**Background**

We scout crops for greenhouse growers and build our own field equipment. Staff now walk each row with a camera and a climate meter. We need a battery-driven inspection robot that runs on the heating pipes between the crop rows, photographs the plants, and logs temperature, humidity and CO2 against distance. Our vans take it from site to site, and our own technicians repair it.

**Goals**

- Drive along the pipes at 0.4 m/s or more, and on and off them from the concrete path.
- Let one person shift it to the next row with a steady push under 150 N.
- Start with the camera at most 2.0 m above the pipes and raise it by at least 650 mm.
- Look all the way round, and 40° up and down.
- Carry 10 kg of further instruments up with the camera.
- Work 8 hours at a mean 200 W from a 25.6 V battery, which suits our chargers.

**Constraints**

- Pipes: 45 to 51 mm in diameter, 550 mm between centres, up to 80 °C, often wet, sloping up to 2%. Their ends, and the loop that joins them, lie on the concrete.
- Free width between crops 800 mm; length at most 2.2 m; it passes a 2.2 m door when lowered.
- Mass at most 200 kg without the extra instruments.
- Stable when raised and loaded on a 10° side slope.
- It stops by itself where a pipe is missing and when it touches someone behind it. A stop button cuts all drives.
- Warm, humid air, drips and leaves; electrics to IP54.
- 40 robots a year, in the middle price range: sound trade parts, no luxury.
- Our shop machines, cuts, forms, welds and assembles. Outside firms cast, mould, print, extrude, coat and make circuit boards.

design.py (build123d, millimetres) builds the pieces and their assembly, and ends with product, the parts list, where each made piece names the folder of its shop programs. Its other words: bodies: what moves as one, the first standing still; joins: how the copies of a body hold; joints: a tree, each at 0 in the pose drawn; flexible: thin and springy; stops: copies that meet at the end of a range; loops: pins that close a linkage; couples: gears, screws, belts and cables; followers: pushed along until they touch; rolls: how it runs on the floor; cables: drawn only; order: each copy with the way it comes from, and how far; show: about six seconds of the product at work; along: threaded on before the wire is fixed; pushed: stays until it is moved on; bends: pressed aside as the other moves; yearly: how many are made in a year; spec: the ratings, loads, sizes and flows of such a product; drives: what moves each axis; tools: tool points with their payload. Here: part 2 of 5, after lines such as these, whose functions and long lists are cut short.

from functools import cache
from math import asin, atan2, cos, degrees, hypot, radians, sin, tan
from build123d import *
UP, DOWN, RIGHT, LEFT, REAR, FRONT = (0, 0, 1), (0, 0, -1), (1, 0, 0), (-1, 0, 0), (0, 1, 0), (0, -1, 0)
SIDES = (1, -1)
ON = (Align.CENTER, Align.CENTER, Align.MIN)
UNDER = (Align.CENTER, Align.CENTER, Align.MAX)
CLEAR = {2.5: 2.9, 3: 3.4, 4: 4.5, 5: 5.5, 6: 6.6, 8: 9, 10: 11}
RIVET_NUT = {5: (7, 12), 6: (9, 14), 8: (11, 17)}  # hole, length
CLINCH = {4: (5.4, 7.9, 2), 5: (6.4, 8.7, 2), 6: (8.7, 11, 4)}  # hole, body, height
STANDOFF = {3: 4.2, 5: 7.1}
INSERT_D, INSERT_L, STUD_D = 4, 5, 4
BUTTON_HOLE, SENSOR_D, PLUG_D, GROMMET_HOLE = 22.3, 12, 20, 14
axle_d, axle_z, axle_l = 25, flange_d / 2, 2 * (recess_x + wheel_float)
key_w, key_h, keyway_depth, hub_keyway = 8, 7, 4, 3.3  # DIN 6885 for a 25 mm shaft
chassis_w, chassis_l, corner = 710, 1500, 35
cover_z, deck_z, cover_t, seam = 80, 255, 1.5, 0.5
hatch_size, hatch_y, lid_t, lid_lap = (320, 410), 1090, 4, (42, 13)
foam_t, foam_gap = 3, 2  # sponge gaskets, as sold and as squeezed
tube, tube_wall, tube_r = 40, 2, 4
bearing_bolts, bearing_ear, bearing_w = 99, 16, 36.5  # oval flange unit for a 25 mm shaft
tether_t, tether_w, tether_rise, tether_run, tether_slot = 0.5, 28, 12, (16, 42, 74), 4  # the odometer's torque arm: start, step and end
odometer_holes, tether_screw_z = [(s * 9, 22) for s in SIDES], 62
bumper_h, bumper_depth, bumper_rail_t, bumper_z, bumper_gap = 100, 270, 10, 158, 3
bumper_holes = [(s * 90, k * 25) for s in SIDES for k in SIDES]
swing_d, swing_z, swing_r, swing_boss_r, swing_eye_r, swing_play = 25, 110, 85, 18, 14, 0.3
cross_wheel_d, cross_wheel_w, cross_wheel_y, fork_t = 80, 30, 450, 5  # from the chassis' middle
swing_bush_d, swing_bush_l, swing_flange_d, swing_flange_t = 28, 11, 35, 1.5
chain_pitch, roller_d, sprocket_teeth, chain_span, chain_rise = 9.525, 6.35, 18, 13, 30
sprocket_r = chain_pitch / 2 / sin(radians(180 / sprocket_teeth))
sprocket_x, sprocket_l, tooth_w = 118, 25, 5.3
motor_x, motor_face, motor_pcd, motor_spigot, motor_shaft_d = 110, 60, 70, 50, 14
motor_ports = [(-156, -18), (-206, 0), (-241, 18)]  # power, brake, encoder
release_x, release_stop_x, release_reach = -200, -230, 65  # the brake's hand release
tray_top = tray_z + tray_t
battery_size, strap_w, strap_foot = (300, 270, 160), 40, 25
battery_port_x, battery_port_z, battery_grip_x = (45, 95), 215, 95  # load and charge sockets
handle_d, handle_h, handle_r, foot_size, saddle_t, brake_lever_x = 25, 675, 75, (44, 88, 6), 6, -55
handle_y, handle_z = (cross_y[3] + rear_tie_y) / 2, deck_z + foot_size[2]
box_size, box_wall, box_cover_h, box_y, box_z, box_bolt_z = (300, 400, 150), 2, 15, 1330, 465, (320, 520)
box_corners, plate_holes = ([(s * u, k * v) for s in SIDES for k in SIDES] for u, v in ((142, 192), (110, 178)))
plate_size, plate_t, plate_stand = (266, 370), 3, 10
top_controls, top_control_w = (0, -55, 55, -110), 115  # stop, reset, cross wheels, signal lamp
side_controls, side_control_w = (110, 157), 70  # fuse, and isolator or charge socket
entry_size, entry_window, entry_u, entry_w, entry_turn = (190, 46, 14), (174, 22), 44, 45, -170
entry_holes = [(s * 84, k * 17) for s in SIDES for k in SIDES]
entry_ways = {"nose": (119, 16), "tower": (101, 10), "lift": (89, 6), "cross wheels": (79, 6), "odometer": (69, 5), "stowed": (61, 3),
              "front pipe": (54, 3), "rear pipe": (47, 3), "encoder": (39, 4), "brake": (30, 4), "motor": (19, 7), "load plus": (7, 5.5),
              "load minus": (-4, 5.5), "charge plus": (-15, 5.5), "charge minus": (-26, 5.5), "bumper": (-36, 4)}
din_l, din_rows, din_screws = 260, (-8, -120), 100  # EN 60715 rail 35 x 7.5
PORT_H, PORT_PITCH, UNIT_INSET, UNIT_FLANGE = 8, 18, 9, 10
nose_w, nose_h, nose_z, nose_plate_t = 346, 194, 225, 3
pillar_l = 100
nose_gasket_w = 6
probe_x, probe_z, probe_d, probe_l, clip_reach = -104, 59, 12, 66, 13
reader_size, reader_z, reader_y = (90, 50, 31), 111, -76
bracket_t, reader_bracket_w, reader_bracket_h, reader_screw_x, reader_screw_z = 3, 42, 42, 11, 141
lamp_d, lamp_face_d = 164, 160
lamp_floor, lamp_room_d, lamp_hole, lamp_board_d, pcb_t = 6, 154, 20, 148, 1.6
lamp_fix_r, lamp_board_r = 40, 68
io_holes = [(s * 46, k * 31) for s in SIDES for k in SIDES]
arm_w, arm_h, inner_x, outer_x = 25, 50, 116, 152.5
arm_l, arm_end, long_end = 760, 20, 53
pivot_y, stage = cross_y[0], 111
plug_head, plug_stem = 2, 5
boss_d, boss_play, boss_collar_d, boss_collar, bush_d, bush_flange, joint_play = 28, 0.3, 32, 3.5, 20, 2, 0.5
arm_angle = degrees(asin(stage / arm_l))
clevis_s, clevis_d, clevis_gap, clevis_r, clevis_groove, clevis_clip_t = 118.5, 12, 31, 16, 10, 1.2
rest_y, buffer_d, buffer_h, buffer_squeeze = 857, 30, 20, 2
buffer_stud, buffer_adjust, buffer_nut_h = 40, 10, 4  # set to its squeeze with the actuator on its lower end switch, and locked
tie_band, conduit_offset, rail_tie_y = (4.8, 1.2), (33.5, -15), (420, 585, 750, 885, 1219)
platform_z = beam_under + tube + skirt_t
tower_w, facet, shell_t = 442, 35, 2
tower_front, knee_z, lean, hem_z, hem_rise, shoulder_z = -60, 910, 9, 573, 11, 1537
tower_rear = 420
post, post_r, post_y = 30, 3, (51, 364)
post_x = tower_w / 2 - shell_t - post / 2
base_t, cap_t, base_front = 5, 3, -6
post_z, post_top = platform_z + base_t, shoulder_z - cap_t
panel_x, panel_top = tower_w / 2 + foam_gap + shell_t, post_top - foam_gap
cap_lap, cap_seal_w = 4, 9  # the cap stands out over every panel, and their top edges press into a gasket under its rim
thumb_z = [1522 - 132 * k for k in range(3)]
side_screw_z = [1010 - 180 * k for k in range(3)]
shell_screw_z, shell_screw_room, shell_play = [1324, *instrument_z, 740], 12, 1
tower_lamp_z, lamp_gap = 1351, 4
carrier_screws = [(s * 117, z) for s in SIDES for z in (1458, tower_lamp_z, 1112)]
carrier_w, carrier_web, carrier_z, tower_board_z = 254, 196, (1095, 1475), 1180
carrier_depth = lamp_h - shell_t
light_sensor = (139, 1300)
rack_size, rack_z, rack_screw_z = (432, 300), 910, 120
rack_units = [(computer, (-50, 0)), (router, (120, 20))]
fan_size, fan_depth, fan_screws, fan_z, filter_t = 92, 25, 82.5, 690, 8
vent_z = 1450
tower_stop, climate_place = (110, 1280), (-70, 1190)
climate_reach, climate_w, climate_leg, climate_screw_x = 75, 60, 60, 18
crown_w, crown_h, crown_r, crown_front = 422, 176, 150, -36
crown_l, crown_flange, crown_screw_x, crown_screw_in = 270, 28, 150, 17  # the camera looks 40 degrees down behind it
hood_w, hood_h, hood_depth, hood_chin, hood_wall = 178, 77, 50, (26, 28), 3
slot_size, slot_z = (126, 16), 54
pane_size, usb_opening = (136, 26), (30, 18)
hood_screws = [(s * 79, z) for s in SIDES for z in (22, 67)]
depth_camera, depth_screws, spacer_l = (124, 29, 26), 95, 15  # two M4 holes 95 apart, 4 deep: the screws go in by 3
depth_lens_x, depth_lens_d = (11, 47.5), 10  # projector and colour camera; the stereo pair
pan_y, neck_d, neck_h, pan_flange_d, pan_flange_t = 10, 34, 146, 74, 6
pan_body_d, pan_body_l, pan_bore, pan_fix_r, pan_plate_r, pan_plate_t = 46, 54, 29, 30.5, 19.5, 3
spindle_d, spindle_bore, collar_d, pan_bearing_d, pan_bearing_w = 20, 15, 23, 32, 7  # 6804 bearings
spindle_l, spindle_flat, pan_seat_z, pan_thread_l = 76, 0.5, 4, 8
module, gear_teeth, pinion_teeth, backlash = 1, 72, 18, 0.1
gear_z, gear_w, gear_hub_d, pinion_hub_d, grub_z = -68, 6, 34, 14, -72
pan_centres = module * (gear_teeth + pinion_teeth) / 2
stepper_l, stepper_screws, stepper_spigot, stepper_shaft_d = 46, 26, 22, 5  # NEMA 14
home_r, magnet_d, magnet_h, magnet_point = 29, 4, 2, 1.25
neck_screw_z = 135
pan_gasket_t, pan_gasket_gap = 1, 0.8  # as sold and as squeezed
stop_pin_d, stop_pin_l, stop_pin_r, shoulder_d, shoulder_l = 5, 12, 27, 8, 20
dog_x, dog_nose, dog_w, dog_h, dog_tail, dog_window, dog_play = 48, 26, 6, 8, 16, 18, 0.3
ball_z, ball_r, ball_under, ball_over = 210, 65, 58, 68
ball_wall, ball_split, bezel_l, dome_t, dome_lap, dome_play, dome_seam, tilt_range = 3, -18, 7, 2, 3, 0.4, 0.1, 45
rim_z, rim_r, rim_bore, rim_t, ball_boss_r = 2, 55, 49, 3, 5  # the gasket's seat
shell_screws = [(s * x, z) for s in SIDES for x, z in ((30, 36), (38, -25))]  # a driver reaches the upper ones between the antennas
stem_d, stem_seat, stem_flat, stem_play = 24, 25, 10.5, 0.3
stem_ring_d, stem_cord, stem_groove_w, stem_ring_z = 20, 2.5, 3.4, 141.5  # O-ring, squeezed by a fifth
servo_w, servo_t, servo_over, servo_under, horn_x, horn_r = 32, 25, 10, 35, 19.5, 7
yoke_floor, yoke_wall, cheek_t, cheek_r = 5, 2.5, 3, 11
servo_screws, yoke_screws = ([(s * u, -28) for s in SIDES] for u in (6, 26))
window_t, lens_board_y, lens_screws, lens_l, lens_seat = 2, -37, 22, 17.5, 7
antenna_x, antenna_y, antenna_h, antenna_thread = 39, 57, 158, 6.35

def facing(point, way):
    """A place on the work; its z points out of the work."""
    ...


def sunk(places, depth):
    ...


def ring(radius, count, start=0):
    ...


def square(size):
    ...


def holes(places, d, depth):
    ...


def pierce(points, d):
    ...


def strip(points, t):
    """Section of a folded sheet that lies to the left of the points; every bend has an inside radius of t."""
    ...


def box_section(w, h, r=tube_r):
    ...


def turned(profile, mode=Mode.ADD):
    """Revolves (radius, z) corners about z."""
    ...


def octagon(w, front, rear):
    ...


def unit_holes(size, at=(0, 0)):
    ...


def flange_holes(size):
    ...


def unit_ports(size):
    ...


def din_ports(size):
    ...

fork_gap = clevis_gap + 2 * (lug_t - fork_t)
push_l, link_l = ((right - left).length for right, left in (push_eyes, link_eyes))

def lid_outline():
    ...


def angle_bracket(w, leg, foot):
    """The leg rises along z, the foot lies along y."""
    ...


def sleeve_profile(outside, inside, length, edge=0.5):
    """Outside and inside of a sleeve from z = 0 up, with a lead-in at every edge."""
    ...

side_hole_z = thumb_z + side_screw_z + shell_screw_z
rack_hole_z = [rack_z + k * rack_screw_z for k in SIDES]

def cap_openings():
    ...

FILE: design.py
def cap_outline(inset):
    return octagon(2 * (panel_x + cap_lap - inset), tower_front - cap_lap + inset, tower_rear + cap_lap - inset)


def make_tower_cap():
    """The crown's run-off drips from its rim, outside the panels."""
    with BuildPart() as part:
        with BuildSketch():
            Polygon(*cap_outline(0), align=None)
            cap_openings()
        extrude(amount=cap_t)
    return part.part


def tower_post(rack_side):
    with BuildPart() as part:
        extrude(box_section(post, post, post_r), post_top - post_z)
        holes([facing((post / 2, 0, z - post_z), RIGHT) for z in side_hole_z], RIVET_NUT[5][0], tube_wall)
        if rack_side:
            holes([facing((0, -rack_side * post / 2, z - post_z), (0, -rack_side, 0)) for z in rack_hole_z], RIVET_NUT[5][0], tube_wall)
    return part.part


def make_front_post():
    return tower_post(0)


def make_right_rear_post():
    return tower_post(1)


def make_left_rear_post():
    return tower_post(-1)


def faceted(depth):
    """Plan of a tower face: the front at y = 0, two facets, and returns that reach back to depth."""
    half = tower_w / 2
    return strip([(-half, depth), (-half, facet), (facet - half, 0), (half - facet, 0), (half, facet), (half, depth)], shell_t)


def side_holes(y, heights):
    holes([facing((s * tower_w / 2, y, z), (s, 0, 0)) for s in SIDES for z in heights], CLEAR[5] + 1, shell_t)


front_depth, post_depth = post_y[0] + post / 2 - tower_front, post_y[0] - tower_front
mitre = Plane.XY.rotated((lean / 2, 0, 0))
leaning = Plane.XY.rotated((lean, 0, 0))


def make_front_panel():
    """Origin on the crease where the lower panel is welded on."""
    with BuildPart() as part:
        extrude(faceted(front_depth), panel_top - knee_z, dir=UP)
        split(bisect_by=mitre, keep=Keep.TOP)
        holes([facing((0, 0, tower_lamp_z - knee_z), FRONT)], lamp_d + 2 * lamp_gap, shell_t)
        holes([facing((x, 0, z - knee_z), FRONT) for x, z in carrier_screws], CLEAR[5], shell_t)
        holes([facing((light_sensor[0], 0, light_sensor[1] - knee_z), FRONT)], SENSOR_D + 0.3, shell_t)
        side_holes(post_depth, [z - knee_z for z in side_hole_z if z > knee_z])
    return part.part


def make_lower_panel():
    """Leans back from the crease; its hem rises along the facets."""
    drop, run = (knee_z - hem_z) / cos(radians(lean)), hypot(facet, facet)
    with BuildPart() as part:
        extrude(leaning * faceted(front_depth + 5), -drop, dir=leaning.z_dir)
        split(bisect_by=mitre, keep=Keep.BOTTOM)
        split(bisect_by=Plane.XZ.offset(-front_depth), keep=Keep.TOP)
        for s in SIDES:
            on_facet = Plane(leaning * Pos(s * (tower_w / 2 - facet), 0, -drop) * Rot(0, 0, 90 - 45 * s) * Rot(90, 0, 0)).location
            with BuildSketch(on_facet):
                Polygon((3, 0), (3, -5), (3 * run, -5), (3 * run, hem_rise), (run - 3, hem_rise), align=None)
            extrude(amount=front_depth, both=True, mode=Mode.SUBTRACT)
        side_holes(post_depth, [z - knee_z for z in side_hole_z if z < knee_z])
    return part.part


def make_rear_panel():
    """Built as a front, and fitted turned round."""
    with BuildPart() as part:
        extrude(Plane.XY.offset(shell_play) * faceted(tower_rear - post_y[1] + post / 2), panel_top - platform_z - shell_play, dir=UP)
        side_holes(tower_rear - post_y[1], [z - platform_z for z in side_hole_z])
        with BuildSketch(Plane.XZ):
            with Locations((0, fan_z - platform_z), (0, vent_z - platform_z)):
                Circle(fan_size / 2 - 3)
                with Locations(*square(fan_screws)):
                    Circle(CLEAR[4] / 2)
            with Locations((-tower_stop[0], tower_stop[1] - platform_z)):
                Circle(BUTTON_HOLE / 2)
            with Locations((-climate_place[0], climate_place[1] - platform_z)):
                with Locations(*[(s * climate_screw_x, climate_leg / 2) for s in SIDES]):
                    Circle(CLINCH[5][0] / 2)
                with Locations((0, climate_leg + 20)):
                    Circle(GROMMET_HOLE / 2)
        extrude(amount=-shell_t, mode=Mode.SUBTRACT)
    return part.part


def make_side_panel():
    """Comes off for service, over the heads of the screws that hold the front and rear shells."""
    span = post_y[1] - post_y[0]
    with BuildPart() as part:
        with BuildSketch(Plane.YZ):
            RectangleRounded(span + post, panel_top - platform_z, 1, align=(Align.CENTER, Align.MIN))
            pierce([(s * span / 2, z - platform_z) for s in SIDES for z in thumb_z + side_screw_z], CLEAR[5] + 1)
            pierce([(s * span / 2, z - platform_z) for s in SIDES for z in shell_screw_z], shell_screw_room)
        extrude(amount=shell_t)
    return part.part


def make_lamp_carrier():
    """A hat section behind the front panel; origin behind the lamp's centre."""
    half, web, low, high = carrier_w / 2, carrier_web / 2, carrier_z[0] - tower_lamp_z, carrier_z[1] - tower_lamp_z
    with BuildPart() as part:
        plan = strip([(-half, 0), (-web, 0), (-web, carrier_depth), (web, carrier_depth), (web, 0), (half, 0)], shell_t)
        extrude(Plane.XY.offset(low) * plan, high - low, dir=UP)
        holes([facing((x, 0, z - tower_lamp_z), FRONT) for x, z in carrier_screws], CLINCH[5][0], shell_t)
        holes([facing((0, carrier_depth, 0), FRONT)], lamp_hole, shell_t)
        holes([facing((x, carrier_depth, z), FRONT) for x, z in ring(lamp_fix_r, 3, 90)], CLEAR[4], shell_t)
        holes([facing((x, carrier_depth, tower_board_z - tower_lamp_z + z), FRONT) for x, z in io_holes], STANDOFF[3], shell_t)
    return part.part


def make_electronics_plate():
    with BuildPart() as part:
        with BuildSketch():
            RectangleRounded(*rack_size, 5)
            pierce([(s * post_x, k * rack_screw_z) for s in SIDES for k in SIDES], CLEAR[5] + 1)
            pierce([hole for size, at in rack_units for hole in unit_holes(size, at)], CLEAR[4])
        extrude(amount=shell_t)
    return part.part


def make_climate_bracket():
    with BuildPart() as part:
        angle_bracket(climate_w, climate_leg, climate_reach + climate_w / 2)
        holes([facing((s * climate_screw_x, 0, climate_leg / 2), FRONT) for s in SIDES], CLEAR[5], bracket_t)
        holes([Pos(s * climate_screw_x, climate_reach, bracket_t) for s in SIDES], CLEAR[4], bracket_t)
        holes([Pos(0, climate_reach, bracket_t)], GROMMET_HOLE, bracket_t)
    return part.part


# ---------------------------------------------------------------- crown

def arch(inset):
    with BuildSketch() as outline:
        Rectangle(crown_w - 2 * inset, crown_h - inset, align=(Align.CENTER, Align.MIN))
        fillet(outline.vertices().group_by(Axis.Y)[-1], crown_r - inset)
    return outline.sketch


def make_crown_strip():
    with BuildPart() as part:
        extrude(Plane.XZ * (arch(0) - arch(shell_t)), crown_l, dir=REAR)
        holes([Pos(0, pan_y - crown_front, crown_h)], pan_body_d + 0.4, shell_t)
        holes([Pos(x, pan_y - crown_front + y, crown_h) for x, y in ring(pan_fix_r, 4, 45)], CLINCH[4][0], shell_t)
    return part.part


def crown_end():
    """An arched face with a foot that is screwed to the tower cap."""
    extrude(Plane.XZ * arch(shell_t), shell_t, dir=REAR)
    split(bisect_by=Plane.XY.offset(4 * shell_t), keep=Keep.TOP)
    extrude(Plane.YZ * strip([(0, 5 * shell_t), (0, 0), (crown_flange, 0)], shell_t), crown_w / 2 - shell_t, both=True)
    holes([Pos(s * crown_screw_x, crown_screw_in, shell_t) for s in SIDES], CLINCH[5][0], shell_t)


def make_crown_back():
    with BuildPart() as part:
        crown_end()
    return part.part


def make_crown_face():
    with BuildPart() as part:
        crown_end()
        holes([facing((x, 0, z), FRONT) for x, z in hood_screws], CLEAR[3], shell_t)
        holes([facing((s * depth_screws / 2, 0, slot_z), FRONT) for s in SIDES], CLEAR[4], shell_t)
        with BuildSketch(Plane.XZ):  # the camera's USB plug stands in it
            with Locations((0, slot_z)):
                SlotOverall(*usb_opening)
        extrude(amount=-shell_t, mode=Mode.SUBTRACT)
    return part.part


def make_hood():
    """Origin at the foot of the crown face, on which its rim is bedded in sealant."""
    chin_y, chin_z = hood_chin
    with BuildPart() as part:
        with BuildSketch(Plane.YZ):
            Polygon((0, seam), (0, hood_h), (-hood_depth, hood_h), (-hood_depth, chin_z), (-chin_y, seam), align=None)
        extrude(amount=hood_w / 2, both=True)
        offset(amount=-hood_wall, openings=part.faces().sort_by(Axis.Y)[-1], kind=Kind.INTERSECTION)
        outer = part.edges().filter_by(lambda e: e.center().Y < -1 and (abs(e.center().X) > hood_w / 2 - 0.1 or e.center().Z > hood_h - 0.1 or e.center().Y < 0.1 - hood_depth))
        fillet(outer, hood_wall)
        for x, z in hood_screws:
            with Locations((x + (2 if x > 0 else -2), 0, z + 1)):
                Box(14, hood_depth - hood_wall / 2 if z > chin_z else chin_y + 8, 14, align=(Align.CENTER, Align.MAX, Align.CENTER))
        holes([facing((x, 0, z), REAR) for x, z in hood_screws], INSERT_D, INSERT_L + 3)
        with BuildSketch(Plane.XZ.offset(hood_depth)):
            with Locations((0, slot_z)):
                SlotOverall(*slot_size)
        extrude(amount=-hood_wall, mode=Mode.SUBTRACT)
    return part.part


def make_hood_window():
    with BuildPart() as part:
        with BuildSketch():
            RectangleRounded(*pane_size, 3)
        extrude(amount=window_t)
    return part.part


# ---------------------------------------------------------------- pan axis; origin on the crown's top

housing_outside = [(pan_body_d / 2 - 0.5, -pan_body_l), (pan_body_d / 2, 0.5 - pan_body_l), (pan_body_d / 2, 0), (pan_flange_d / 2, 0),
                   (pan_flange_d / 2, pan_flange_t - 1), (pan_flange_d / 2 - 1, pan_flange_t)]
housing_inside = [(pan_bore / 2, pan_flange_t), (pan_bore / 2, pan_seat_z), (pan_bearing_d / 2, pan_seat_z),
                  (pan_bearing_d / 2, 0.5 - pan_body_l), (pan_bearing_d / 2 + 0.5, -pan_body_l)]
pan_spacer_l = pan_body_l + pan_seat_z - 2 * pan_bearing_w
spacer_profile = sleeve_profile(pan_bearing_d - 0.1, pan_bore, pan_spacer_l, 0.3)


def make_pan_housing():
    with BuildPart() as part:
        turned(housing_outside + housing_inside)
        holes([Pos(x, y, pan_flange_t) for x, y in ring(pan_fix_r, 4, 45)], CLEAR[4], pan_flange_t)
        holes([facing((x, y, -pan_body_l), DOWN) for x, y in ring(pan_plate_r, 4, 45)], 3, pan_thread_l)
    return part.part


def make_bearing_spacer():
    with BuildPart() as part:
        turned(spacer_profile[0] + spacer_profile[1])
    return part.part


def make_inner_spacer():
    """Turns with the neck, and keeps the upper inner ring from sliding down the spindle."""
    outside, inside = sleeve_profile(collar_d, spindle_d + 0.1, pan_spacer_l, 0.3)
    with BuildPart() as part:
        turned(outside + inside)
    return part.part


neck_outside = [(spindle_d / 2 - 0.5, -spindle_l), (spindle_d / 2, 0.5 - spindle_l), (spindle_d / 2, pan_seat_z), (collar_d / 2, pan_seat_z),
                (collar_d / 2, pan_flange_t + 1), (neck_d / 2, pan_flange_t + 1), (neck_d / 2, neck_h - 2), (neck_d / 2 - 2, neck_h)]
neck_inside = [(stem_d / 2 + 0.7, neck_h), (stem_d / 2, neck_h - 1.2), (stem_d / 2, neck_h - stem_seat), (spindle_bore / 2, neck_h - stem_seat),
               (spindle_bore / 2, -spindle_l)]
flat_l = 8


def make_neck():
    """The hollow pan spindle; the camera's leads pass it with their plugs on."""
    with BuildPart() as part:
        turned(neck_outside + neck_inside)
        holes([facing((0, -neck_d / 2, neck_screw_z), FRONT)], 4, neck_d / 2)
        with Locations((spindle_d / 2 - spindle_flat, 0, -spindle_l)):
            Box(spindle_d, spindle_d, flat_l, align=(Align.MIN, Align.CENTER, Align.MIN), mode=Mode.SUBTRACT)
    return part.part


def make_pan_motor_plate():
    """Carries the motor, the home sensor and the stop's dog, and keeps the lower bearing in."""
    with BuildPart() as part:
        with BuildSketch():
            with Locations((0, pan_centres / 2 - 3)):
                RectangleRounded(2 * home_r + 16, pan_centres + pan_body_d, 8)
            with Locations(((home_r + dog_x + dog_tail) / 2, 0)):
                SlotCenterToCenter(dog_x + dog_tail - home_r, dog_window + 10)
            pierce([(dog_x, 0)], 6.2)
            pierce([(dog_x + dog_tail, 0)], dog_window)
            pierce([(0, 0)], pan_bore)
            pierce(ring(pan_plate_r, 4, 45), CLEAR[3])
            pierce([(0, pan_centres)], stepper_spigot + 0.2)
            pierce([(x, pan_centres + y) for x, y in square(stepper_screws)], CLEAR[3])
            pierce([(home_r, 0)], 5)
        extrude(amount=pan_plate_t)
    return part.part


def gear_outline(teeth):
    """Involute teeth of 20 degrees, one of them on +x."""
    pitch_r = module * teeth / 2
    base, root, tip = pitch_r * cos(radians(20)), pitch_r - 1.25 * module, pitch_r + module
    roll = lambda r: degrees(tan(asin((1 - (base / r) ** 2) ** 0.5)) - asin((1 - (base / r) ** 2) ** 0.5)) if r > base else 0
    half = lambda r: 90 / teeth - degrees(backlash / 2 / pitch_r) + roll(pitch_r) - roll(r)
    spot = lambda r, k, s: Vector(r, 0).rotate(Axis.Z, 360 * k / teeth + s * half(r))
    edges = []
    for k in range(teeth):
        edges += [Edge.make_three_point_arc(*(spot(r, k, -1) for r in (root, pitch_r, tip))), Edge.make_line(spot(tip, k, -1), spot(tip, k, 1)),
                  Edge.make_three_point_arc(*(spot(r, k, 1) for r in (tip, pitch_r, root))), Edge.make_line(spot(root, k, 1), spot(root, k + 1, -1))]
    return Face(Wire(edges))


def make_pan_gear():
    with BuildPart() as part:
        extrude(Plane.XY.offset(gear_z) * gear_outline(gear_teeth), gear_w, dir=UP)
        turned([(0, -spindle_l), (gear_hub_d / 2, -spindle_l), (gear_hub_d / 2, gear_z), (collar_d / 2, gear_z), (collar_d / 2, -pan_body_l), (0, -pan_body_l)])
        holes([Pos(0, 0, -pan_body_l)], spindle_d, spindle_l)
        holes([facing((gear_hub_d / 2, 0, grub_z), RIGHT)], 4, gear_hub_d / 2)
        holes([Pos(-stop_pin_r, 0, gear_z + gear_w)], stop_pin_d, gear_w)
        holes([Pos(home_r, 0, gear_z + gear_w)], magnet_d + 0.1, magnet_h)
        with Locations((home_r, 0, gear_z + gear_w - magnet_h)):
            Cone(0, (magnet_d + 0.1) / 2, magnet_point, align=UNDER, mode=Mode.SUBTRACT)
    return part.part


def make_pan_dog():
    """Origin on its pivot, under the motor plate. It gives the pan a little more than one turn, and no second one."""
    with BuildPart() as part:
        turned([(0, -dog_play), (shoulder_d / 2 + 3, -dog_play), (shoulder_d / 2 + 3, -shoulder_l), (0, -shoulder_l)])
        for z, reach, width in ((-shoulder_l, -dog_nose, dog_w), (-dog_play - dog_h, dog_tail, dog_w + 4)):
            with BuildSketch(Plane.XY.offset(z)):
                with Locations((reach / 2, 0)):
                    SlotCenterToCenter(abs(reach), width)
            extrude(amount=dog_h)
        with Locations((dog_tail, 0, -dog_play)):
            Cylinder(dog_w / 2, pan_plate_t + dog_play, align=ON)
        holes([Pos(0, 0, 0)], shoulder_d + dog_play, shoulder_l)
    return part.part


def make_pan_pinion():
    with BuildPart() as part:
        extrude(Plane.XY.offset(gear_z) * gear_outline(pinion_teeth), gear_w, dir=UP)
        with Locations((0, 0, gear_z)):
            Cylinder(pinion_hub_d / 2, spindle_l + gear_z, align=UNDER)
        holes([Pos(0, 0, gear_z + gear_w)], stepper_shaft_d, spindle_l)
        holes([facing((pinion_hub_d / 2, 0, grub_z), RIGHT)], 3, pinion_hub_d / 2)
    return part.part


# ---------------------------------------------------------------- ball camera; origin at the ball's centre

def make_yoke():
    """Holds the tilt servo; its two ears are screwed to the rear shell."""
    with BuildPart() as part:
        with Locations((0, 0, -servo_under - yoke_floor)):
            Box(servo_w + 2 * yoke_wall, servo_t, yoke_floor + 13, align=ON)
        with BuildSketch(Plane.XZ.offset(-servo_t / 2)):
            with Locations((0, yoke_screws[0][1])):
                SlotCenterToCenter(2 * yoke_screws[0][0], 2 * ball_boss_r)
            pierce(yoke_screws, CLEAR[3])
        extrude(amount=cheek_t)
        with Locations((0, 0, -servo_under)):
            Box(servo_w, servo_t, servo_under, align=ON, mode=Mode.SUBTRACT)
        holes([facing((s * (servo_w / 2 + yoke_wall), y, z), (s, 0, 0)) for s in SIDES for y, z in servo_screws], CLEAR[2.5], yoke_wall)
    return part.part


def make_camera_cradle():
    """Turns on the servo's two horns, and carries the camera behind the dome."""
    reach = lens_seat - lens_board_y
    with BuildPart() as part:
        with BuildSketch(Plane.YZ.offset(horn_x), Plane.YZ.offset(-horn_x - cheek_t)):
            Circle(cheek_r)
            Rectangle(reach, 2 * cheek_r, align=(Align.MAX, Align.CENTER))
        extrude(amount=cheek_t)
        with BuildSketch(Plane.XZ.offset(-lens_board_y)):
            Rectangle(2 * (horn_x + cheek_t), 2 * cheek_r)
            RectangleRounded(lens_screws + 6, lens_screws + 6, 3)
            Rectangle(16, 16, mode=Mode.SUBTRACT)
            pierce(square(lens_screws), 1.7)
        extrude(amount=lens_seat)
        holes([facing((s * (horn_x + cheek_t), y, z), (s, 0, 0)) for s in SIDES for y, z in ring(horn_r, 4, 45)], CLEAR[3], cheek_t)
    return part.part


@cache
def egg(inset):
    """The ball's outer body, or that body made smaller all round."""
    r, low, high = ball_r - inset, inset - ball_under, ball_over - inset
    with BuildPart() as part:
        with BuildSketch(Plane.XZ):
            with BuildLine():
                Bezier((0, low), (0.77 * r, low), (1.32 * r, 0.1 * low), (1.15 * r, 0.05 * high), (0.65 * r, high), (0, high))
                Line((0, high), (0, low))
            make_face()
        revolve(axis=Axis.Z)
    return part.part.rotate(Axis.Z, 90)


def slab(y0, y1):
    return Solid.make_box(4 * ball_r, y1 - y0, 4 * ball_r, Plane((-2 * ball_r, y0, -2 * ball_r)))


def ball_mouth():
    """The opening in both rims, with a lobe left round each screw."""
    with BuildSketch() as mouth:
        with Locations((0, rim_z)):
            Circle(rim_bore)
        pierce(shell_screws, 2 * ball_boss_r)
    return mouth.sketch


dome_y, gasket_y = ball_split - bezel_l, ball_split + foam_t
land_y = gasket_y - foam_gap


def make_ball_front():
    """The dome's bezel. Its land enters the rear shell and squeezes the gasket until the rims meet; the dome is bonded over its lip."""
    with BuildPart() as part:
        add(egg(0) & slab(dome_y, ball_split))
        add(egg(dome_t + dome_play) & slab(dome_y - dome_lap, dome_y))
        with Locations(facing((0, ball_split, rim_z), REAR)):
            Cylinder(rim_r - 0.3, land_y - ball_split, align=ON)
        extrude(Plane.XZ * ball_mouth(), ball_r, dir=FRONT, mode=Mode.SUBTRACT)
        holes([facing((x, land_y, z), REAR) for x, z in shell_screws], INSERT_D, INSERT_L + 3)
    return part.part


def make_ball_rear():
    """Its hollow stem stands in the neck, sealed by an O-ring; the leads pass it with their plugs on."""
    r, collar, seat, groove = (stem_d - stem_play) / 2, neck_d / 2 - 2, neck_h - ball_z, stem_ring_z - ball_z
    foot, floor = seat - stem_seat + 0.5, ball_wall + 2 - ball_under
    with BuildPart() as inside:
        add(slab(ball_split, gasket_y + rim_t))
        extrude(Plane.XZ * ball_mouth(), ball_r, dir=FRONT, mode=Mode.SUBTRACT)
        with Locations(*[facing((x, y, z), FRONT) for y, points in ((gasket_y, shell_screws), (servo_t / 2, yoke_screws)) for x, z in points]):
            Cylinder(ball_boss_r, 2 * ball_r, align=UNDER)
        add(egg(ball_wall / 2), mode=Mode.INTERSECT)
    with BuildPart() as part:
        add((egg(0) - egg(ball_wall)) & slab(ball_split, 2 * ball_r))
        add(inside.part)
        turned([(0, floor), (0, foot), (r - 1, foot), (r, foot + 1), (r, groove - stem_groove_w / 2), (stem_ring_d / 2, groove - stem_groove_w / 2),
                (stem_ring_d / 2, groove + stem_groove_w / 2), (r, groove + stem_groove_w / 2), (r, seat), (collar, seat), (collar, floor - 3), (r - 1, floor)])
        holes([Pos(0, 0, floor)], spindle_bore, floor - foot)
        with Locations((0, -stem_flat, neck_screw_z - ball_z)):  # a sunk flat: the neck screw keeps the ball from turning and from lifting
            Box(stem_d, stem_d, 5, align=(Align.CENTER, Align.MAX, Align.CENTER), mode=Mode.SUBTRACT)
        holes([facing((0, ball_split, rim_z), FRONT)], 2 * rim_r, foam_t)
        pads = [facing((s * antenna_x, antenna_y, 0), REAR) for s in SIDES]
        with Locations(*pads):
            Cylinder(9.5, 18, align=UNDER)
        holes([at * Pos(0, 0, 10) for at in pads], 12, 10)
        holes(pads, antenna_thread + 0.25, 4)
        holes(sunk(pads, 4), 14, 20)
        holes([facing((x, gasket_y + 5, z), FRONT) for x, z in shell_screws], 6.5, 2 * ball_r)
        holes([facing((x, gasket_y, z), FRONT) for x, z in shell_screws], CLEAR[3], 5)
        holes([facing((x, servo_t / 2, z), FRONT) for x, z in yoke_screws], INSERT_D, INSERT_L + 3)
    return part.part


def make_ball_window():
    """The smoked dome. Its trimmed rim is bonded to the bezel's shoulder; the seam is the bond line."""
    with BuildPart() as part:
        add((egg(0) - egg(dome_t)) & slab(-2 * ball_r, dome_y - dome_seam))
    return part.part


# ---------------------------------------------------------------- standard parts

def hexagon(across, height, z=0):
    extrude(Plane.XY.offset(z) * Face(Wire.make_polygon(ring(across / 2 / cos(radians(30)), 6))), height, dir=UP)


def shank(d, length):
    return [(d / 2, 0), (d / 2, d / 10 - length), (0.4 * d, -length), (0, -length)]


@cache
def button_screw(d, length):
    head, high, key = {3: (5.7, 1.65, 2), 4: (7.6, 2.2, 2.5), 5: (9.5, 2.75, 3), 6: (10.5, 3.3, 4), 8: (14, 4.4, 5)}[d]
    with BuildPart() as part:
        with BuildSketch(Plane.XZ):
            with BuildLine():
                Polyline((head / 2, 0.15 * high), (head / 2, 0), *shank(d, length), (0, high), (0.62 * key, high))
                RadiusArc((0.62 * key, high), (head / 2, 0.15 * high), 0.6 * head)
            make_face()
        revolve(axis=Axis.Z)
        with BuildSketch(Plane.XY.offset(high)):
            RegularPolygon(key / 2, 6, major_radius=False)
        extrude(amount=-0.6 * high, mode=Mode.SUBTRACT)
    return part.part


@cache
def cap_screw(d, length):
    head, key = {2.5: (4.5, 2), 3: (5.5, 2.5), 4: (7, 3), 8: (13, 6), 10: (16, 8)}[d]
    with BuildPart() as part:
        turned([(0, d), (head / 2 - d / 10, d), (head / 2, 0.9 * d), (head / 2, 0), *shank(d, length)])
        with BuildSketch(Plane.XY.offset(d)):
            RegularPolygon(key / 2, 6, major_radius=False)
        extrude(amount=-d / 2, mode=Mode.SUBTRACT)
    return part.part


@cache
def grub_screw(d, length):
    with BuildPart() as part:
        turned([(0, 0), *shank(d, length)])
        with BuildSketch():
            RegularPolygon(d / 4, 6, major_radius=False)
        extrude(amount=-0.4 * length, mode=Mode.SUBTRACT)
    return part.part


@cache
def sleeve(outside, inside, length, start=0):
    """Rivet nuts, standoffs, inserts, spacers, washers and bearing rings."""
    with BuildPart() as part:
        turned([(inside / 2, start), (outside / 2, start), (outside / 2, start + length), (inside / 2, start + length)])
    return part.part


def rivet_nut(d):
    # Its small head and the bulge behind the wall are left off
    return sleeve(RIVET_NUT[d][0], d, RIVET_NUT[d][1], -RIVET_NUT[d][1])


@cache
def clinch_nut(d):
    hole, body, high = CLINCH[d]
    with BuildPart() as part:
        turned([(d / 2, -0.9), (hole / 2, -0.9), (hole / 2, 0), (body / 2, 0), (body / 2, high), (d / 2, high)])
    return part.part


@cache
def nut(d, across, high, collar=0):
    with BuildPart() as part:
        hexagon(across, high)
        if collar:
            Cylinder(across / 2 - 0.5, high + collar, align=ON)
        Hole(d / 2)
    return part.part


def hex_bolt(d, length):
    with BuildPart() as part:
        hexagon(*{8: (13, 5.3), 10: (16, 6.4)}[d])
        turned([(0, 0), *shank(d, length)])
    return part.part


def make_thumb_screw():
    with BuildPart() as part:
        turned([(0, 14), (6, 14), (7, 13), (7, 4), (5, 3), (5, 0), *shank(5, 14)])
    return part.part


def make_lens_screw():
    with BuildPart() as part:
        turned([(0, 1.7), (1.4, 1.6), (2.1, 0.85), (2.1, 0), (1.1, 0), (1.1, -4.7), (0.2, -6.5), (0, -6.5)])
    return part.part


def make_pillar():
    with BuildPart() as part:
        hexagon(8, pillar_l)
        turned([(0, 0), *shank(5, 8)])
        holes([Pos(0, 0, pillar_l)], 5, 12)
    return part.part


@cache
def e_clip(groove, outside, t):
    with BuildPart() as part:
        with BuildSketch():
            Circle(outside / 2)
            Circle(groove / 2, mode=Mode.SUBTRACT)
            Rectangle(outside, groove - 1, align=(Align.MIN, Align.CENTER), mode=Mode.SUBTRACT)
        extrude(amount=t)
    return part.part


@cache
def key(length):
    with BuildPart() as part:
        with BuildSketch():
            SlotOverall(length, key_w)
        extrude(amount=key_h)
    return part.part


def grommet(t, wires):
    """Slit from the side; it closes round each wire."""
    hole = GROMMET_HOLE / 2
    with BuildPart() as part:
        turned([(0, 2), (hole + 1, 2), (hole + 2, 0), (hole, 0), (hole, -t), (hole + 1, -t), (hole, -t - 2), (0, -t - 2)])
        for x, y, d in wires:
            holes([Pos(x, y, 2)], d, t + 4)
    return part.part


def blanking_plug(d, t):
    """Its rubber stem is 0.6 over the hole, and ends flush with the wall's inside."""
    r = d / 2 + 0.3
    with BuildPart() as part:
        turned([(0, 1.5), (r + 1, 1.5), (r + 2, 0), (r, 0), (r, 0.5 - t), (r - 0.5, -t), (0, -t)])
    return part.part


def make_stud():
    with BuildPart() as part:
        turned([(0, 0), *[(r, -z) for r, z in shank(STUD_D, 12)]])
    return part.part


def make_stop_pin():
    with BuildPart() as part:
        Cylinder(stop_pin_d / 2, stop_pin_l, align=ON)
        chamfer(part.edges().filter_by(GeomType.CIRCLE), stop_pin_d / 10)
    return part.part

def make_shoulder_screw():
    """Origin on the shoulder's foot."""
    with BuildPart() as part:
        turned([(0, shoulder_l + 5.5), (6.5, shoulder_l + 5.5), (6.5, shoulder_l), (shoulder_d / 2, shoulder_l), (shoulder_d / 2, 0), *shank(6, 11)])
        with BuildSketch(Plane.XY.offset(shoulder_l + 5.5)):
            RegularPolygon(2, 6, major_radius=False)
        extrude(amount=-3.3, mode=Mode.SUBTRACT)
    return part.part


def make_saddle():
    """Origin on its flat face; the tube lies along y behind it."""
    with BuildPart() as part:
        Cylinder(8, saddle_t + 3, align=UNDER)
        with Locations((0, 0, -saddle_t - handle_d / 2)):
            Cylinder(handle_d / 2, 20, rotation=(90, 0, 0), mode=Mode.SUBTRACT)
        Hole(3.2)
    return part.part


def make_swing_bush():
    """Origin under its flange; it is sold 0.08 over its seat."""
    r, end = swing_bush_d / 2 + 0.04, swing_flange_t - swing_bush_l
    with BuildPart() as part:
        turned([(0, swing_flange_t), (swing_flange_d / 2, swing_flange_t), (swing_flange_d / 2, 0), (r, 0), (r, end + 0.5), (r - 0.5, end), (0, end)])
        Hole((swing_d + swing_play) / 2)
    return part.part


def make_magnet():
    with BuildPart() as part:
        Cylinder(magnet_d / 2, magnet_h, align=ON)
    return part.part


# ---------------------------------------------------------------- bought units

insert_d, collar_z = 34, 33


def make_bearing_housing():
    with BuildPart() as part:
        with BuildSketch():
            Polygon((-54, -11), (-12, -32), (12, -32), (54, -11), (54, 11), (12, 32), (-12, 32), (-54, 11), align=None)
            SlotCenterToCenter(bearing_bolts, 25)
            Circle(35)
            pierce([(s * bearing_bolts / 2, 0) for s in SIDES], 11.5)
        extrude(amount=bearing_ear)
        Cone(34, 31, 29, align=ON)
        Hole(insert_d / 2 + 0.05)
    return part.part


def collared_ring(outside, start, end, screw, screw_z):
    with BuildPart() as part:
        add(sleeve(outside, axle_d, end - start, start))
        holes([facing((0, outside / 2, screw_z), REAR)], screw, outside / 2)
    return part.part


def make_bearing_insert():
    return collared_ring(insert_d, 2.4, bearing_w, 5, collar_z)


def make_odometer():
    """Rides on the axle; only its torque arm touches the frame."""
    with BuildPart() as part:
        Cylinder(29, 38, align=ON)
        with Locations(facing((-37, 0, 28), LEFT)):
            Cylinder(6, 10, align=UNDER)
        Hole(16.55)
        holes([facing((x, y, 0), DOWN) for x, y in odometer_holes], 3, 8)
    return part.part


def make_torque_arm():
    """A cranked leaf: stiff about the axle, soft along and across it. Its slot takes up where the bearings are bolted."""
    start, step, end = tether_run
    with BuildPart() as part:
        extrude(Plane.YZ * strip([(start, -tether_t), (step, -tether_t), (step, -tether_rise), (end, -tether_rise)], tether_t), tether_w / 2, both=True)
        holes([Pos(x, y, 0) for x, y in odometer_holes], CLEAR[3], tether_t)
        with BuildSketch(Plane.XY.offset(-tether_rise)):
            with Locations((0, tether_screw_z)):
                SlotCenterToCenter(tether_slot, CLEAR[4], rotation=90)
        extrude(amount=tether_t, mode=Mode.SUBTRACT)
    return part.part


def make_odometer_hub():
    return collared_ring(33, 3, 48, 4, 43)


def make_gearmotor():
    """From the flange back: gearbox, motor, brake with its release lever and the cable's abutment, encoder."""
    with BuildPart() as part:
        for start, length in ((0, 12), (80, 115)):
            with BuildSketch(Plane.XY.offset(-start)):
                RectangleRounded(motor_face, motor_face, 6)
            extrude(amount=-length)
        turned([(0, 3), (motor_spigot / 2, 3), (motor_spigot / 2, 0), (29.5, 0), (29.5, -235), (27, -235), (27, -258), (25, -260), (0, -260)])
        with Locations(*[(y, 33, x) for x, y in motor_ports]):
            Box(13, 28, 18)
        with Locations((0, 0, release_x), (0, 0, release_stop_x)):  # the lever's small swing is left out
            Box(release_reach + 7, 14, 4, align=(Align.MIN, Align.CENTER, Align.MIN))
        holes([Pos(x, y, 0) for x, y in ring(motor_pcd / 2, 4, 45)], 5, 12)
        holes([Pos(0, 0, 3)], motor_shaft_d + 0.1, 23)
    return part.part


def make_gearmotor_shaft():
    with BuildPart() as part:
        turned([(0, -20), (motor_shaft_d / 2, -20), (motor_shaft_d / 2, 34), (motor_shaft_d / 2 - 1, 35), (0, 35)])
        with Locations((0, 0, 10)):
            Box(motor_shaft_d / 2 + 2, 5, 22, align=(Align.MIN, Align.CENTER, Align.MIN))
    return part.part


chain_way = 90 - chain_rise
sprocket_hub, sprocket_screw_z = 43, 9


def sprocket(bore, way_w, way_depth):
    with BuildPart() as part:
        with BuildSketch(Plane.XY.offset(sprocket_l - tooth_w)):
            Circle(sprocket_r + 2.5)
            with PolarLocations(sprocket_r, sprocket_teeth, chain_way + 90):
                Circle(roller_d / 2 + 0.05, mode=Mode.SUBTRACT)
                Polygon((-1.1, -3), (3.8, -4.9), (3.8, 4.9), (-1.1, 3), align=None, mode=Mode.SUBTRACT)
        extrude(amount=tooth_w)
        Cylinder(sprocket_hub / 2, sprocket_l, align=ON)
        Hole(bore / 2)
        Box(bore / 2 + way_depth, way_w, sprocket_l, align=(Align.MIN, Align.CENTER, Align.MIN), mode=Mode.SUBTRACT)
        holes([facing((sprocket_hub / 2, 0, sprocket_screw_z), RIGHT)], 5, sprocket_hub / 2)
    return part.part


def make_axle_sprocket():
    return sprocket(axle_d, key_w, hub_keyway)


def make_motor_sprocket():
    return sprocket(motor_shaft_d, 5, 2.3)


def make_chain():
    """44 links; origin on the axle, in the middle of the teeth."""
    # The side plates are drawn as two closed bands
    span, half = chain_span * chain_pitch, sprocket_teeth // 2
    pins = ring(sprocket_r, sprocket_teeth, 90)[:half] + [(k * chain_pitch, -sprocket_r) for k in range(chain_span)]
    pins += [(span - x, -y) for x, y in pins]
    with BuildPart() as part:
        with BuildSketch(Plane.XY.offset(2.9), Plane.XY.offset(-5.4)):
            with Locations((span / 2, 0)):
                SlotCenterToCenter(span, 2 * sprocket_r + 7)
                SlotCenterToCenter(span, 2 * sprocket_r - 7, mode=Mode.SUBTRACT)
            with Locations(*pins):
                Circle(4.1)
        extrude(amount=2.5)
        with Locations(*pins):
            Cylinder(roller_d / 2, 6)
    return part.part


def finned_case(size):
    """A finned case with a row of keyed sockets."""
    l, w, h, _ = size
    with BuildSketch() as plan:
        RectangleRounded(l, w, 4)
    extrude(plan.sketch, h)
    with Locations(*unit_ports(size)):
        Box(14, 12, PORT_H, align=UNDER)
    with Locations(*[(0, 10 * k + 8 - w / 2, h) for k in range((w - 34) // 10)]):
        Box(l, 5, 8, align=UNDER, mode=Mode.SUBTRACT)


def cased_unit(size):
    """Screwed on from behind."""
    with BuildPart() as part:
        finned_case(size)
        holes([facing((x, y, 0), DOWN) for x, y in unit_holes(size)], 4, 10)
    return part.part


def flanged_unit(size):
    """Screwed on from the front."""
    with BuildPart() as part:
        finned_case(size)
        with BuildSketch():
            RectangleRounded(size[0], size[1] + 2 * UNIT_FLANGE, 4)
            pierce(flange_holes(size), CLEAR[4])
        extrude(amount=plate_t)
    return part.part


def make_din_rail():
    with BuildPart() as part:
        with BuildSketch(Plane.YZ):
            half = [(13.5, 0), (13.5, 6.5), (17.5, 6.5), (17.5, 7.5), (12.5, 7.5), (12.5, 1)]
            Polygon(*half, *[(-y, z) for y, z in half[::-1]], align=None)
        extrude(amount=din_l / 2, both=True)
        holes([Pos(s * din_screws, 0, 1) for s in SIDES], CLEAR[4], 1)
    return part.part


def din_unit(size, pitch=0, fuses=0):
    """Clips on the mounting rail; origin on the rail's top. pitch: it is a row of terminals of that width; fuses: so many blade fuses stand in it."""
    w, l, h, _, _ = size
    with BuildPart() as part:
        with BuildSketch(Plane.YZ):
            half = [(17.5, 0), (17.5, -1), (17, -1), (18, -4), (19, -4), (19, 12), (21, 12), (21, 0), (l / 2, 0), (l / 2, h)]
            Polygon(*half, *[(-y, z) for y, z in half[::-1]], align=None)
        extrude(amount=w / 2, both=True)
        if pitch:
            with Locations((0, 0, h)):
                with GridLocations(pitch, 1, round(w / pitch) - 1, 1):
                    Box(0.6, l, 1, align=UNDER, mode=Mode.SUBTRACT)
        if fuses:
            with Locations((0, 0, h)):
                with GridLocations(w / fuses, 1, fuses, 1):
                    Box(5, 19, 6, align=ON)
        with Locations(*din_ports(size)):
            Box(14, 12, PORT_H + 1, align=UNDER)
    return part.part


box_l = box_size[2] - box_cover_h
box_top_places = [Plane((u, box_size[1] / 2, top_control_w), x_dir=RIGHT, z_dir=REAR).location for u in top_controls]
box_side_places = [Plane((s * box_size[0] / 2, v, side_control_w), x_dir=(0, 0, -s), z_dir=(s, 0, 0)).location for s in (-1, 1) for v in side_controls]
entry_place = Plane((entry_u, -box_size[1] / 2, entry_w), x_dir=RIGHT, z_dir=FRONT).location


def box_shell(h):
    """A floor with walls, and a boss in each corner."""
    with BuildSketch() as outline:
        RectangleRounded(*box_size[:2], 8)
    extrude(outline.sketch, h)
    with BuildSketch(Plane.XY.offset(box_wall)) as room:
        RectangleRounded(box_size[0] - 2 * box_wall, box_size[1] - 2 * box_wall, 8 - box_wall)
        with Locations(*box_corners):
            RectangleRounded(14, 14, 4, mode=Mode.SUBTRACT)
    extrude(Plane.XY.offset(box_wall) * room.sketch_local, h, mode=Mode.SUBTRACT)


def make_control_box():
    with BuildPart() as part:
        box_shell(box_l)
        with Locations(*plate_holes):
            Cylinder(6, plate_stand, align=ON)
        holes([Pos(u, v, plate_stand) for u, v in plate_holes], 5, 8)
        holes([Pos(u, v, box_l) for u, v in box_corners], 5, 14)
        holes(box_top_places + box_side_places, BUTTON_HOLE, box_wall)
        holes([facing((s * box_size[0] / 2, z - box_z, handle_y - box_y), (s, 0, 0)) for s in SIDES for z in box_bolt_z], CLEAR[6], box_wall)
        holes([entry_place * Pos(u, v, 0) for u, v in entry_holes], CLEAR[4], box_wall)
        with Locations(entry_place):
            Box(*entry_window, box_wall, align=UNDER, mode=Mode.SUBTRACT)
    return part.part


def make_control_cover():
    # The gasket in its rim is left off
    with BuildPart() as part:
        box_shell(box_cover_h)
        holes([Pos(u, v, box_cover_h) for u, v in box_corners], CLEAR[5], box_cover_h)
    return part.part


def make_gland_plate():
    """Its split inserts seal and grip each cable."""
    with BuildPart() as part:
        with BuildSketch():
            RectangleRounded(*entry_size[:2], 5)
            pierce(entry_holes, CLEAR[4])
            for u, d in entry_ways.values():
                pierce([(u - entry_u, 0)], d)
        extrude(amount=entry_size[2])
    return part.part


def make_battery():
    with BuildPart() as part:
        with BuildSketch():
            RectangleRounded(*battery_size[:2], 8)
        extrude(amount=battery_size[2])
        chamfer(part.edges().group_by(Axis.Z)[0], 3)
        with Locations(*[(x, battery_size[1] / 2 + 5, battery_port_z - tray_top) for x in battery_port_x]):
            Box(36, 10, 18)
        with Locations(*[(s * battery_grip_x, 0, battery_size[2]) for s in SIDES]):  # two handles, sunk in its top
            Box(86, 120, 44, align=UNDER, mode=Mode.SUBTRACT)
            Box(18, 120, 12, align=UNDER)
    return part.part


# The sponge pieces are drawn as sold, before they are squeezed
def make_battery_pad():
    with BuildPart() as part:
        Box(strap_w, battery_size[1] - 20, foam_t, align=UNDER)
    return part.part


def make_lid_gasket():
    with BuildPart() as part:
        with BuildSketch():
            lid_outline()
            RectangleRounded(*hatch_size, 10, mode=Mode.SUBTRACT)
        extrude(amount=foam_t)
    return part.part


def make_nose_gasket():
    with BuildPart() as part:
        with BuildSketch():
            Rectangle(nose_w, nose_h)
            Rectangle(nose_w - 2 * nose_gasket_w, nose_h - 2 * nose_gasket_w, mode=Mode.SUBTRACT)
        extrude(amount=-foam_t)
    return part.part


def make_crown_gasket():
    with BuildPart() as part:
        with BuildSketch():
            with Locations((0, crown_front + crown_l / 2)):
                Rectangle(crown_w, crown_l)
            cap_openings()
        extrude(amount=foam_t)
    return part.part


def make_cap_gasket():
    with BuildPart() as part:
        with BuildSketch():
            Polygon(*cap_outline(1), align=None)
            Polygon(*cap_outline(1 + cap_seal_w), align=None, mode=Mode.SUBTRACT)
        extrude(amount=-foam_t)
    return part.part


def make_panel_gasket():
    """Runs down one edge of a side panel and round each screw hole, and presses on the shell's return."""
    with BuildPart() as part:
        with BuildSketch(Plane.YZ):
            Rectangle(post, post_top - foam_t - platform_z, align=(Align.CENTER, Align.MIN))
            pierce([(0, z - platform_z) for z in thumb_z + side_screw_z], CLEAR[5] + 1)
            pierce([(0, z - platform_z) for z in shell_screw_z], shell_screw_room)
        extrude(amount=-foam_t)
    return part.part


def make_pan_gasket():
    with BuildPart() as part:
        with BuildSketch():
            Circle(pan_flange_d / 2)
            pierce([(0, 0)], pan_body_d + 0.4)
            pierce(ring(pan_fix_r, 4, 45), CLEAR[4])
        extrude(amount=pan_gasket_t)
    return part.part


def make_ball_gasket():
    with BuildPart() as part:
        with BuildSketch():
            with Locations((0, rim_z)):
                Circle(rim_r - 0.5)
            add(ball_mouth(), mode=Mode.SUBTRACT)
            pierce(shell_screws, CLEAR[3])
        extrude(amount=foam_t)
    return part.part


def make_pan_seal():
    """Turns with the neck; its lip is drawn 0.3 into the housing's top. Origin on that face."""
    r = neck_d / 2 - 0.3
    with BuildPart() as part:
        turned([(r, 5), (r + 3.5, 5), (r + 4.3, 2.4), (r + 1.8, 2.2), (r + 4.5, 0.3), (r + 4, -0.3), (r, 1.8)])
    return part.part


def make_stem_ring():
    with BuildPart() as part:
        Torus((stem_ring_d + stem_cord) / 2, stem_cord / 2)
    return part.part


def make_lamp_seal():
    """Fills the gap round the tower's lamp; origin on the panel's face."""
    inside, hole = lamp_d / 2 - 0.6, lamp_d / 2 + lamp_gap
    with BuildPart() as part:
        turned([(inside, 0), (hole, 0), (hole, -shell_t), (hole + 5, -shell_t), (hole + 5, -2 * shell_t), (inside, -2 * shell_t)])
    return part.part


def cable_tie(loop):
    width, thick = tie_band
    with BuildPart() as part:
        with BuildSketch(Plane.XZ):
            inside = Polygon(*loop, align=None)
            offset(amount=thick)
            add(inside, mode=Mode.SUBTRACT)
        extrude(amount=width / 2, both=True)
    return part.part


def make_rail_tie():
    """Round a frame rail and the cables beside it."""
    half = tube / 2
    return cable_tie([(-half, -half), (half, -half), (half + 13, -17), (half + 17.5, -11), (half + 18, 13), (half + 10, 18), (half, half), (-half, half)])


def make_conduit_tie():
    """Round a scissor arm and the conduit beside it."""
    w, h, (x, z) = arm_w / 2, arm_h / 2, conduit_offset
    return cable_tie([(-w, -h), (x + 4, -h), (x + 8.2, z - 5), (x + 8.2, z + 4), (w, h), (-w, h)])


button_l = 45


def panel_part(head):
    """For a 22 mm panel hole; its terminals are at the tail."""
    turned([*head, (11, 0), (11, -16), (10.5, -16), (10.5, -button_l), (0, -button_l)])


def make_stop_button():
    with BuildPart() as part:
        panel_part([(0, 32), (12, 31), (19, 27), (20, 20), (11, 18), (11, 8), (15, 8), (15, 0)])
    return part.part


def make_reset_button():
    with BuildPart() as part:
        panel_part([(0, 10), (11, 10), (11, 8), (14.5, 8), (14.5, 0)])
    return part.part


def make_isolator():
    with BuildPart() as part:
        panel_part([(0, 12), (18, 12), (18, 4), (24, 4), (24, 0)])
        Box(10, 44, 26, align=ON)
    return part.part


def make_fuse_holder():
    with BuildPart() as part:
        panel_part([(0, 18), (10, 18), (11, 17), (11, 4), (14, 4), (14, 0)])
    return part.part


def make_charge_socket():
    with BuildPart() as part:
        panel_part([(0, 16), (13, 16), (14, 15), (14, 4), (17, 4), (17, 0)])
    return part.part


def make_cross_switch():
    with BuildPart() as part:
        panel_part([(0, 10), (12, 10), (12, 8), (14.5, 8), (14.5, 0)])
        Box(6, 26, 22, align=ON)
    return part.part


def make_signal_lamp():
    with BuildPart() as part:
        panel_part([(0, 26), (9, 25), (14, 20), (15, 6), (15, 0)])
    return part.part


def make_bumper():
    """Its contacts open within the first 15 of its depth; origin on the carrier rail."""
    with BuildPart() as part:
        Box(chassis_w, bumper_h, bumper_depth, align=ON)
        fillet(part.edges().filter_by(Axis.Y).group_by(Axis.Z)[-1], corner)
    return part.part


def make_bumper_rail():
    with BuildPart() as part:
        Box(chassis_w, bumper_h, bumper_rail_t, align=ON)
        Cylinder(6, 10, align=UNDER)
        holes([facing((x, z, 0), DOWN) for x, z in bumper_holes], 6, 8)
    return part.part


lever_pivot, lever_l, lever_droop, lever_half, cable_socket = (26, 0, -27), 120, 15, 5, (-25, 0, -48)
lever_range = lever_droop + degrees(asin((-lever_pivot[2] - handle_d / 2 - lever_half) / lever_l))


def make_lever_perch():
    """Origin in the handle's top bar."""
    with BuildPart() as part:
        with Locations((0, 0, -9)):
            Box(30, 20, 47, align=UNDER)
        with Locations(lever_pivot):
            with Locations(*[(-2, s * 7, 0) for s in SIDES]):
                Box(20, 6, 16)
            Cylinder(2.5, 20, rotation=(90, 0, 0))
        with Locations(facing(cable_socket, LEFT)):
            Cylinder(4, 10, align=UNDER)
        Cylinder(handle_d / 2, 30, rotation=(0, 90, 0), mode=Mode.SUBTRACT)
        holes([Pos(0, 0, 0)], 6, 35)
    return part.part


def make_brake_lever():
    """Origin on its pivot. Squeezed to the bar, it pulls the brake open; let go, the brake closes."""
    with BuildPart() as part:
        with BuildSketch(Plane.XZ):
            Circle(7)
            with PolarLocations(lever_l / 2, 1, -lever_droop):
                SlotCenterToCenter(lever_l, 2 * lever_half)
            SlotCenterPoint((-3.5, -10.5), (-7, -21), 8)
            Circle(2.6, mode=Mode.SUBTRACT)
        extrude(amount=3.8, both=True)
    return part.part


def make_cross_wheel():
    r, half, hub = cross_wheel_d / 2, cross_wheel_w / 2, fork_gap / 2 - joint_play
    side = [(clevis_d / 2, hub), (12, hub), (12, 6), (r - 12, 6), (r - 12, half), (r - 3, half), (r, half - 3)]
    with BuildPart() as part:
        turned(side + [(x, -z) for x, z in side[::-1]])
    return part.part


def make_rest_insert():
    with BuildPart() as part:
        add(tube_plug(arm_h, arm_w, 20))
        Hole(4)
    return part.part


def make_rest_buffer():
    with BuildPart() as part:
        turned([(0, buffer_h), (buffer_d / 2 - 2, buffer_h), (buffer_d / 2, buffer_h - 2), (buffer_d / 2, 0), *shank(8, buffer_stud)])
    return part.part


plug_out, plug_in, elbow_reach, elbow_drop = 22, 15, 12, 28


def make_bulkhead_plug():
    with BuildPart() as part:
        turned([(0, plug_out), (10, plug_out), (11, plug_out - 2), (11, 4), (12, 4), (12, 0), *shank(PLUG_D, plug_in)])
    return part.part


def make_elbow_plug():
    with BuildPart() as part:
        turned([(0, elbow_reach + 8), (7, elbow_reach + 8), (12, elbow_reach), (12, 0), *shank(PLUG_D, plug_in)])
        with Locations(facing((0, -elbow_drop, elbow_reach), FRONT)):
            Cylinder(9.5, elbow_drop, align=UNDER)
    return part.part


sensor_l, finder_l = 38, 52


def make_panel_sensor():
    with BuildPart() as part:
        turned([(0, 3), (6.5, 3), (7.5, 2), (7.5, 0), (SENSOR_D / 2, 0), (SENSOR_D / 2, -28), (5, -28), (5, -sensor_l), (0, -sensor_l)])
    return part.part


@cache
def barrel(d, length):
    with BuildPart() as part:
        Cylinder(d / 2, length, align=ON)
        chamfer(part.edges().filter_by(GeomType.CIRCLE), d / 12)
    return part.part


def tube_plug(w, h, stem=plug_stem, r=tube_r):
    # Its gripping ribs are drawn as a plain stem
    with BuildPart() as part:
        with BuildSketch():
            RectangleRounded(w, h, r)
        extrude(amount=plug_head)
        with BuildSketch():
            RectangleRounded(w - 2 * tube_wall, h - 2 * tube_wall, r - tube_wall)
        extrude(amount=-stem)
    return part.part


def make_shaft_plug():
    # Its gripping ribs are drawn as a plain stem, 0.1 over the tube's bore
    r, stem = swing_d / 2, swing_d / 2 - tube_wall + 0.05
    with BuildPart() as part:
        turned([(0, plug_head), (r - 1, plug_head), (r, plug_head - 1), (r, 0), (stem, 0), (stem, 1 - 2 * plug_stem), (stem - 1, -2 * plug_stem), (0, -2 * plug_stem)])
    return part.part


def make_probe_clip():
    with BuildPart() as part:
        with Locations(facing((0, 0, probe_d / 2 + 1), REAR)):
            Cylinder(probe_d / 2 + 1, 12)
        Box(clip_reach + 6, 12, 2, align=(Align.MAX, Align.CENTER, Align.MIN))
        holes([facing((0, 6, probe_d / 2 + 1), REAR)], probe_d, 12)
        holes([Pos(-clip_reach, 0, 2)], CLEAR[4], 2)
    return part.part


reader_port = (reader_size[0] / 2 + 6, 0, -11)


def make_tag_reader():
    with BuildPart() as part:
        Box(*reader_size, align=UNDER)
        fillet(part.edges(), 4)
        with Locations((0, 0, reader_port[2])):
            Cylinder(5, 2 * reader_port[0], rotation=(0, 90, 0))
        holes([Pos(s * reader_screw_x, 0, 0) for s in SIDES], 4, 8)
    return part.part


actuator_run = arm_l - 2 * clevis_s
actuator_y, actuator_z = actuator_run * cos(radians(arm_angle)), stage + actuator_run * sin(radians(arm_angle))
actuator_l, actuator_angle = hypot(actuator_y, actuator_z), degrees(atan2(actuator_z, actuator_y))
rod_d, eye_w, actuator_port = 30, clevis_gap - 1, (-36, 64, 0)


def eye(way):
    with BuildSketch(Plane.YZ) as outline:
        Circle(14)
        Rectangle(24, 28, align=(Align.MIN if way > 0 else Align.MAX, Align.CENTER))
        Circle(clevis_d / 2, mode=Mode.SUBTRACT)
    extrude(outline.sketch, eye_w / 2, both=True)


def make_actuator():
    """Origin in the foot's eye: gear case, motor beside the tube, and the tube along y."""
    with BuildPart() as part:
        eye(1)
        for x, w, h, start, end in ((30, 120, 72, 24, 104), (0, 48, 48, 104, actuator_l - 45)):
            with BuildSketch(Plane.XZ.offset(-start)):
                with Locations((x, 0)):
                    RectangleRounded(w, h, h / 4)
            extrude(amount=start - end)
        with Locations(facing((58, 104, 0), REAR)):
            Cylinder(30, 126, align=ON)
        with Locations(facing(actuator_port, LEFT)):
            Cylinder(7, 8, align=UNDER)
        holes([facing((0, actuator_l, 0), REAR)], rod_d + 0.1, actuator_l - 90)
    return part.part


def make_actuator_rod():
    with BuildPart() as part:
        eye(-1)
        with Locations(facing((0, -24, 0), REAR)):
            Cylinder(rod_d / 2, actuator_l - 90 - 24, align=UNDER)
    return part.part


cross_rod_d, cross_port = 20, (-48, 80, 28)


def make_cross_actuator():
    """Origin in the foot's eye, with the tube along y. It floats between the levers of the two shafts."""
    with BuildPart() as part:
        eye(1)
        for x, w, h, start, end in ((0, eye_w, 28, 24, 55), (-24, 88, 40, 55, 105), (0, 36, 36, 105, push_l - 30)):
            with BuildSketch(Plane.XZ.offset(-start)):
                with Locations((x, 0)):
                    RectangleRounded(w, h, h / 4)
            extrude(amount=start - end)
        with Locations(facing((cross_port[0], 105, 0), REAR)):
            Cylinder(19, 85, align=ON)
        with Locations(cross_port):
            Cylinder(7, 8, align=UNDER)
        holes([facing((0, push_l, 0), REAR)], cross_rod_d + 0.1, push_l - 105)
    return part.part


def make_cross_rod():
    with BuildPart() as part:
        eye(-1)
        with Locations(facing((0, -24, 0), REAR)):
            Cylinder(cross_rod_d / 2, push_l - 110 - 24, align=UNDER)
    return part.part


def make_fan():
    with BuildPart() as part:
        with BuildSketch():
            RectangleRounded(fan_size, fan_size, 5)
            Circle(fan_size / 2 - 3, mode=Mode.SUBTRACT)
            Circle(18)
            with PolarLocations(30, 7):
                Rectangle(30, 3, rotation=20)
            pierce(square(fan_screws), CLEAR[4])
        extrude(amount=fan_depth)
    return part.part


def make_fan_filter():
    # Its louvres shed water outward; the mat behind them is left off
    with BuildPart() as part:
        with BuildSketch():
            RectangleRounded(fan_size + 4, fan_size + 4, 6)
            pierce(square(fan_screws), CLEAR[4])
        extrude(amount=filter_t)
        with BuildSketch(Plane.YZ):
            with GridLocations(9, 1, 8, 1):
                Polygon((0, 0), (7, 0), (0, filter_t), (-7, filter_t), align=None)
        extrude(amount=35, both=True, mode=Mode.SUBTRACT)
    return part.part


def make_climate_probe():
    """Seven louvres shade the probe."""
    louvres = [p for k in range(7) for p in ((28, -18 * k), (40, -18 * k - 11), (40, -18 * k - 13), (24, -18 * k - 8), (24, -18 * k - 18))]
    with BuildPart() as part:
        turned([(0, 8), (6, 8), (6, 0), *louvres, (0, -126)])
        holes([Pos(s * climate_screw_x, 0, 0) for s in SIDES], 4, 8)
    return part.part


def make_depth_camera():
    with BuildPart() as part:
        with BuildSketch():
            SlotOverall(*depth_camera[:2])
        extrude(amount=depth_camera[2])
        lenses = [Pos(s * x, 0, depth_camera[2]) for s in SIDES for x in depth_lens_x]
        holes(lenses, depth_lens_d, 1.5)
        with Locations(*sunk(lenses, 1.5)):
            Cone(depth_lens_d / 2 - 1, depth_lens_d / 4, 1, align=ON)
        Box(12, 7, 4, align=UNDER)
        holes([facing((s * depth_screws / 2, 0, 0), DOWN) for s in SIDES], 4, 4)
    return part.part


stepper_port = (0, 21.5, stepper_l - 10)
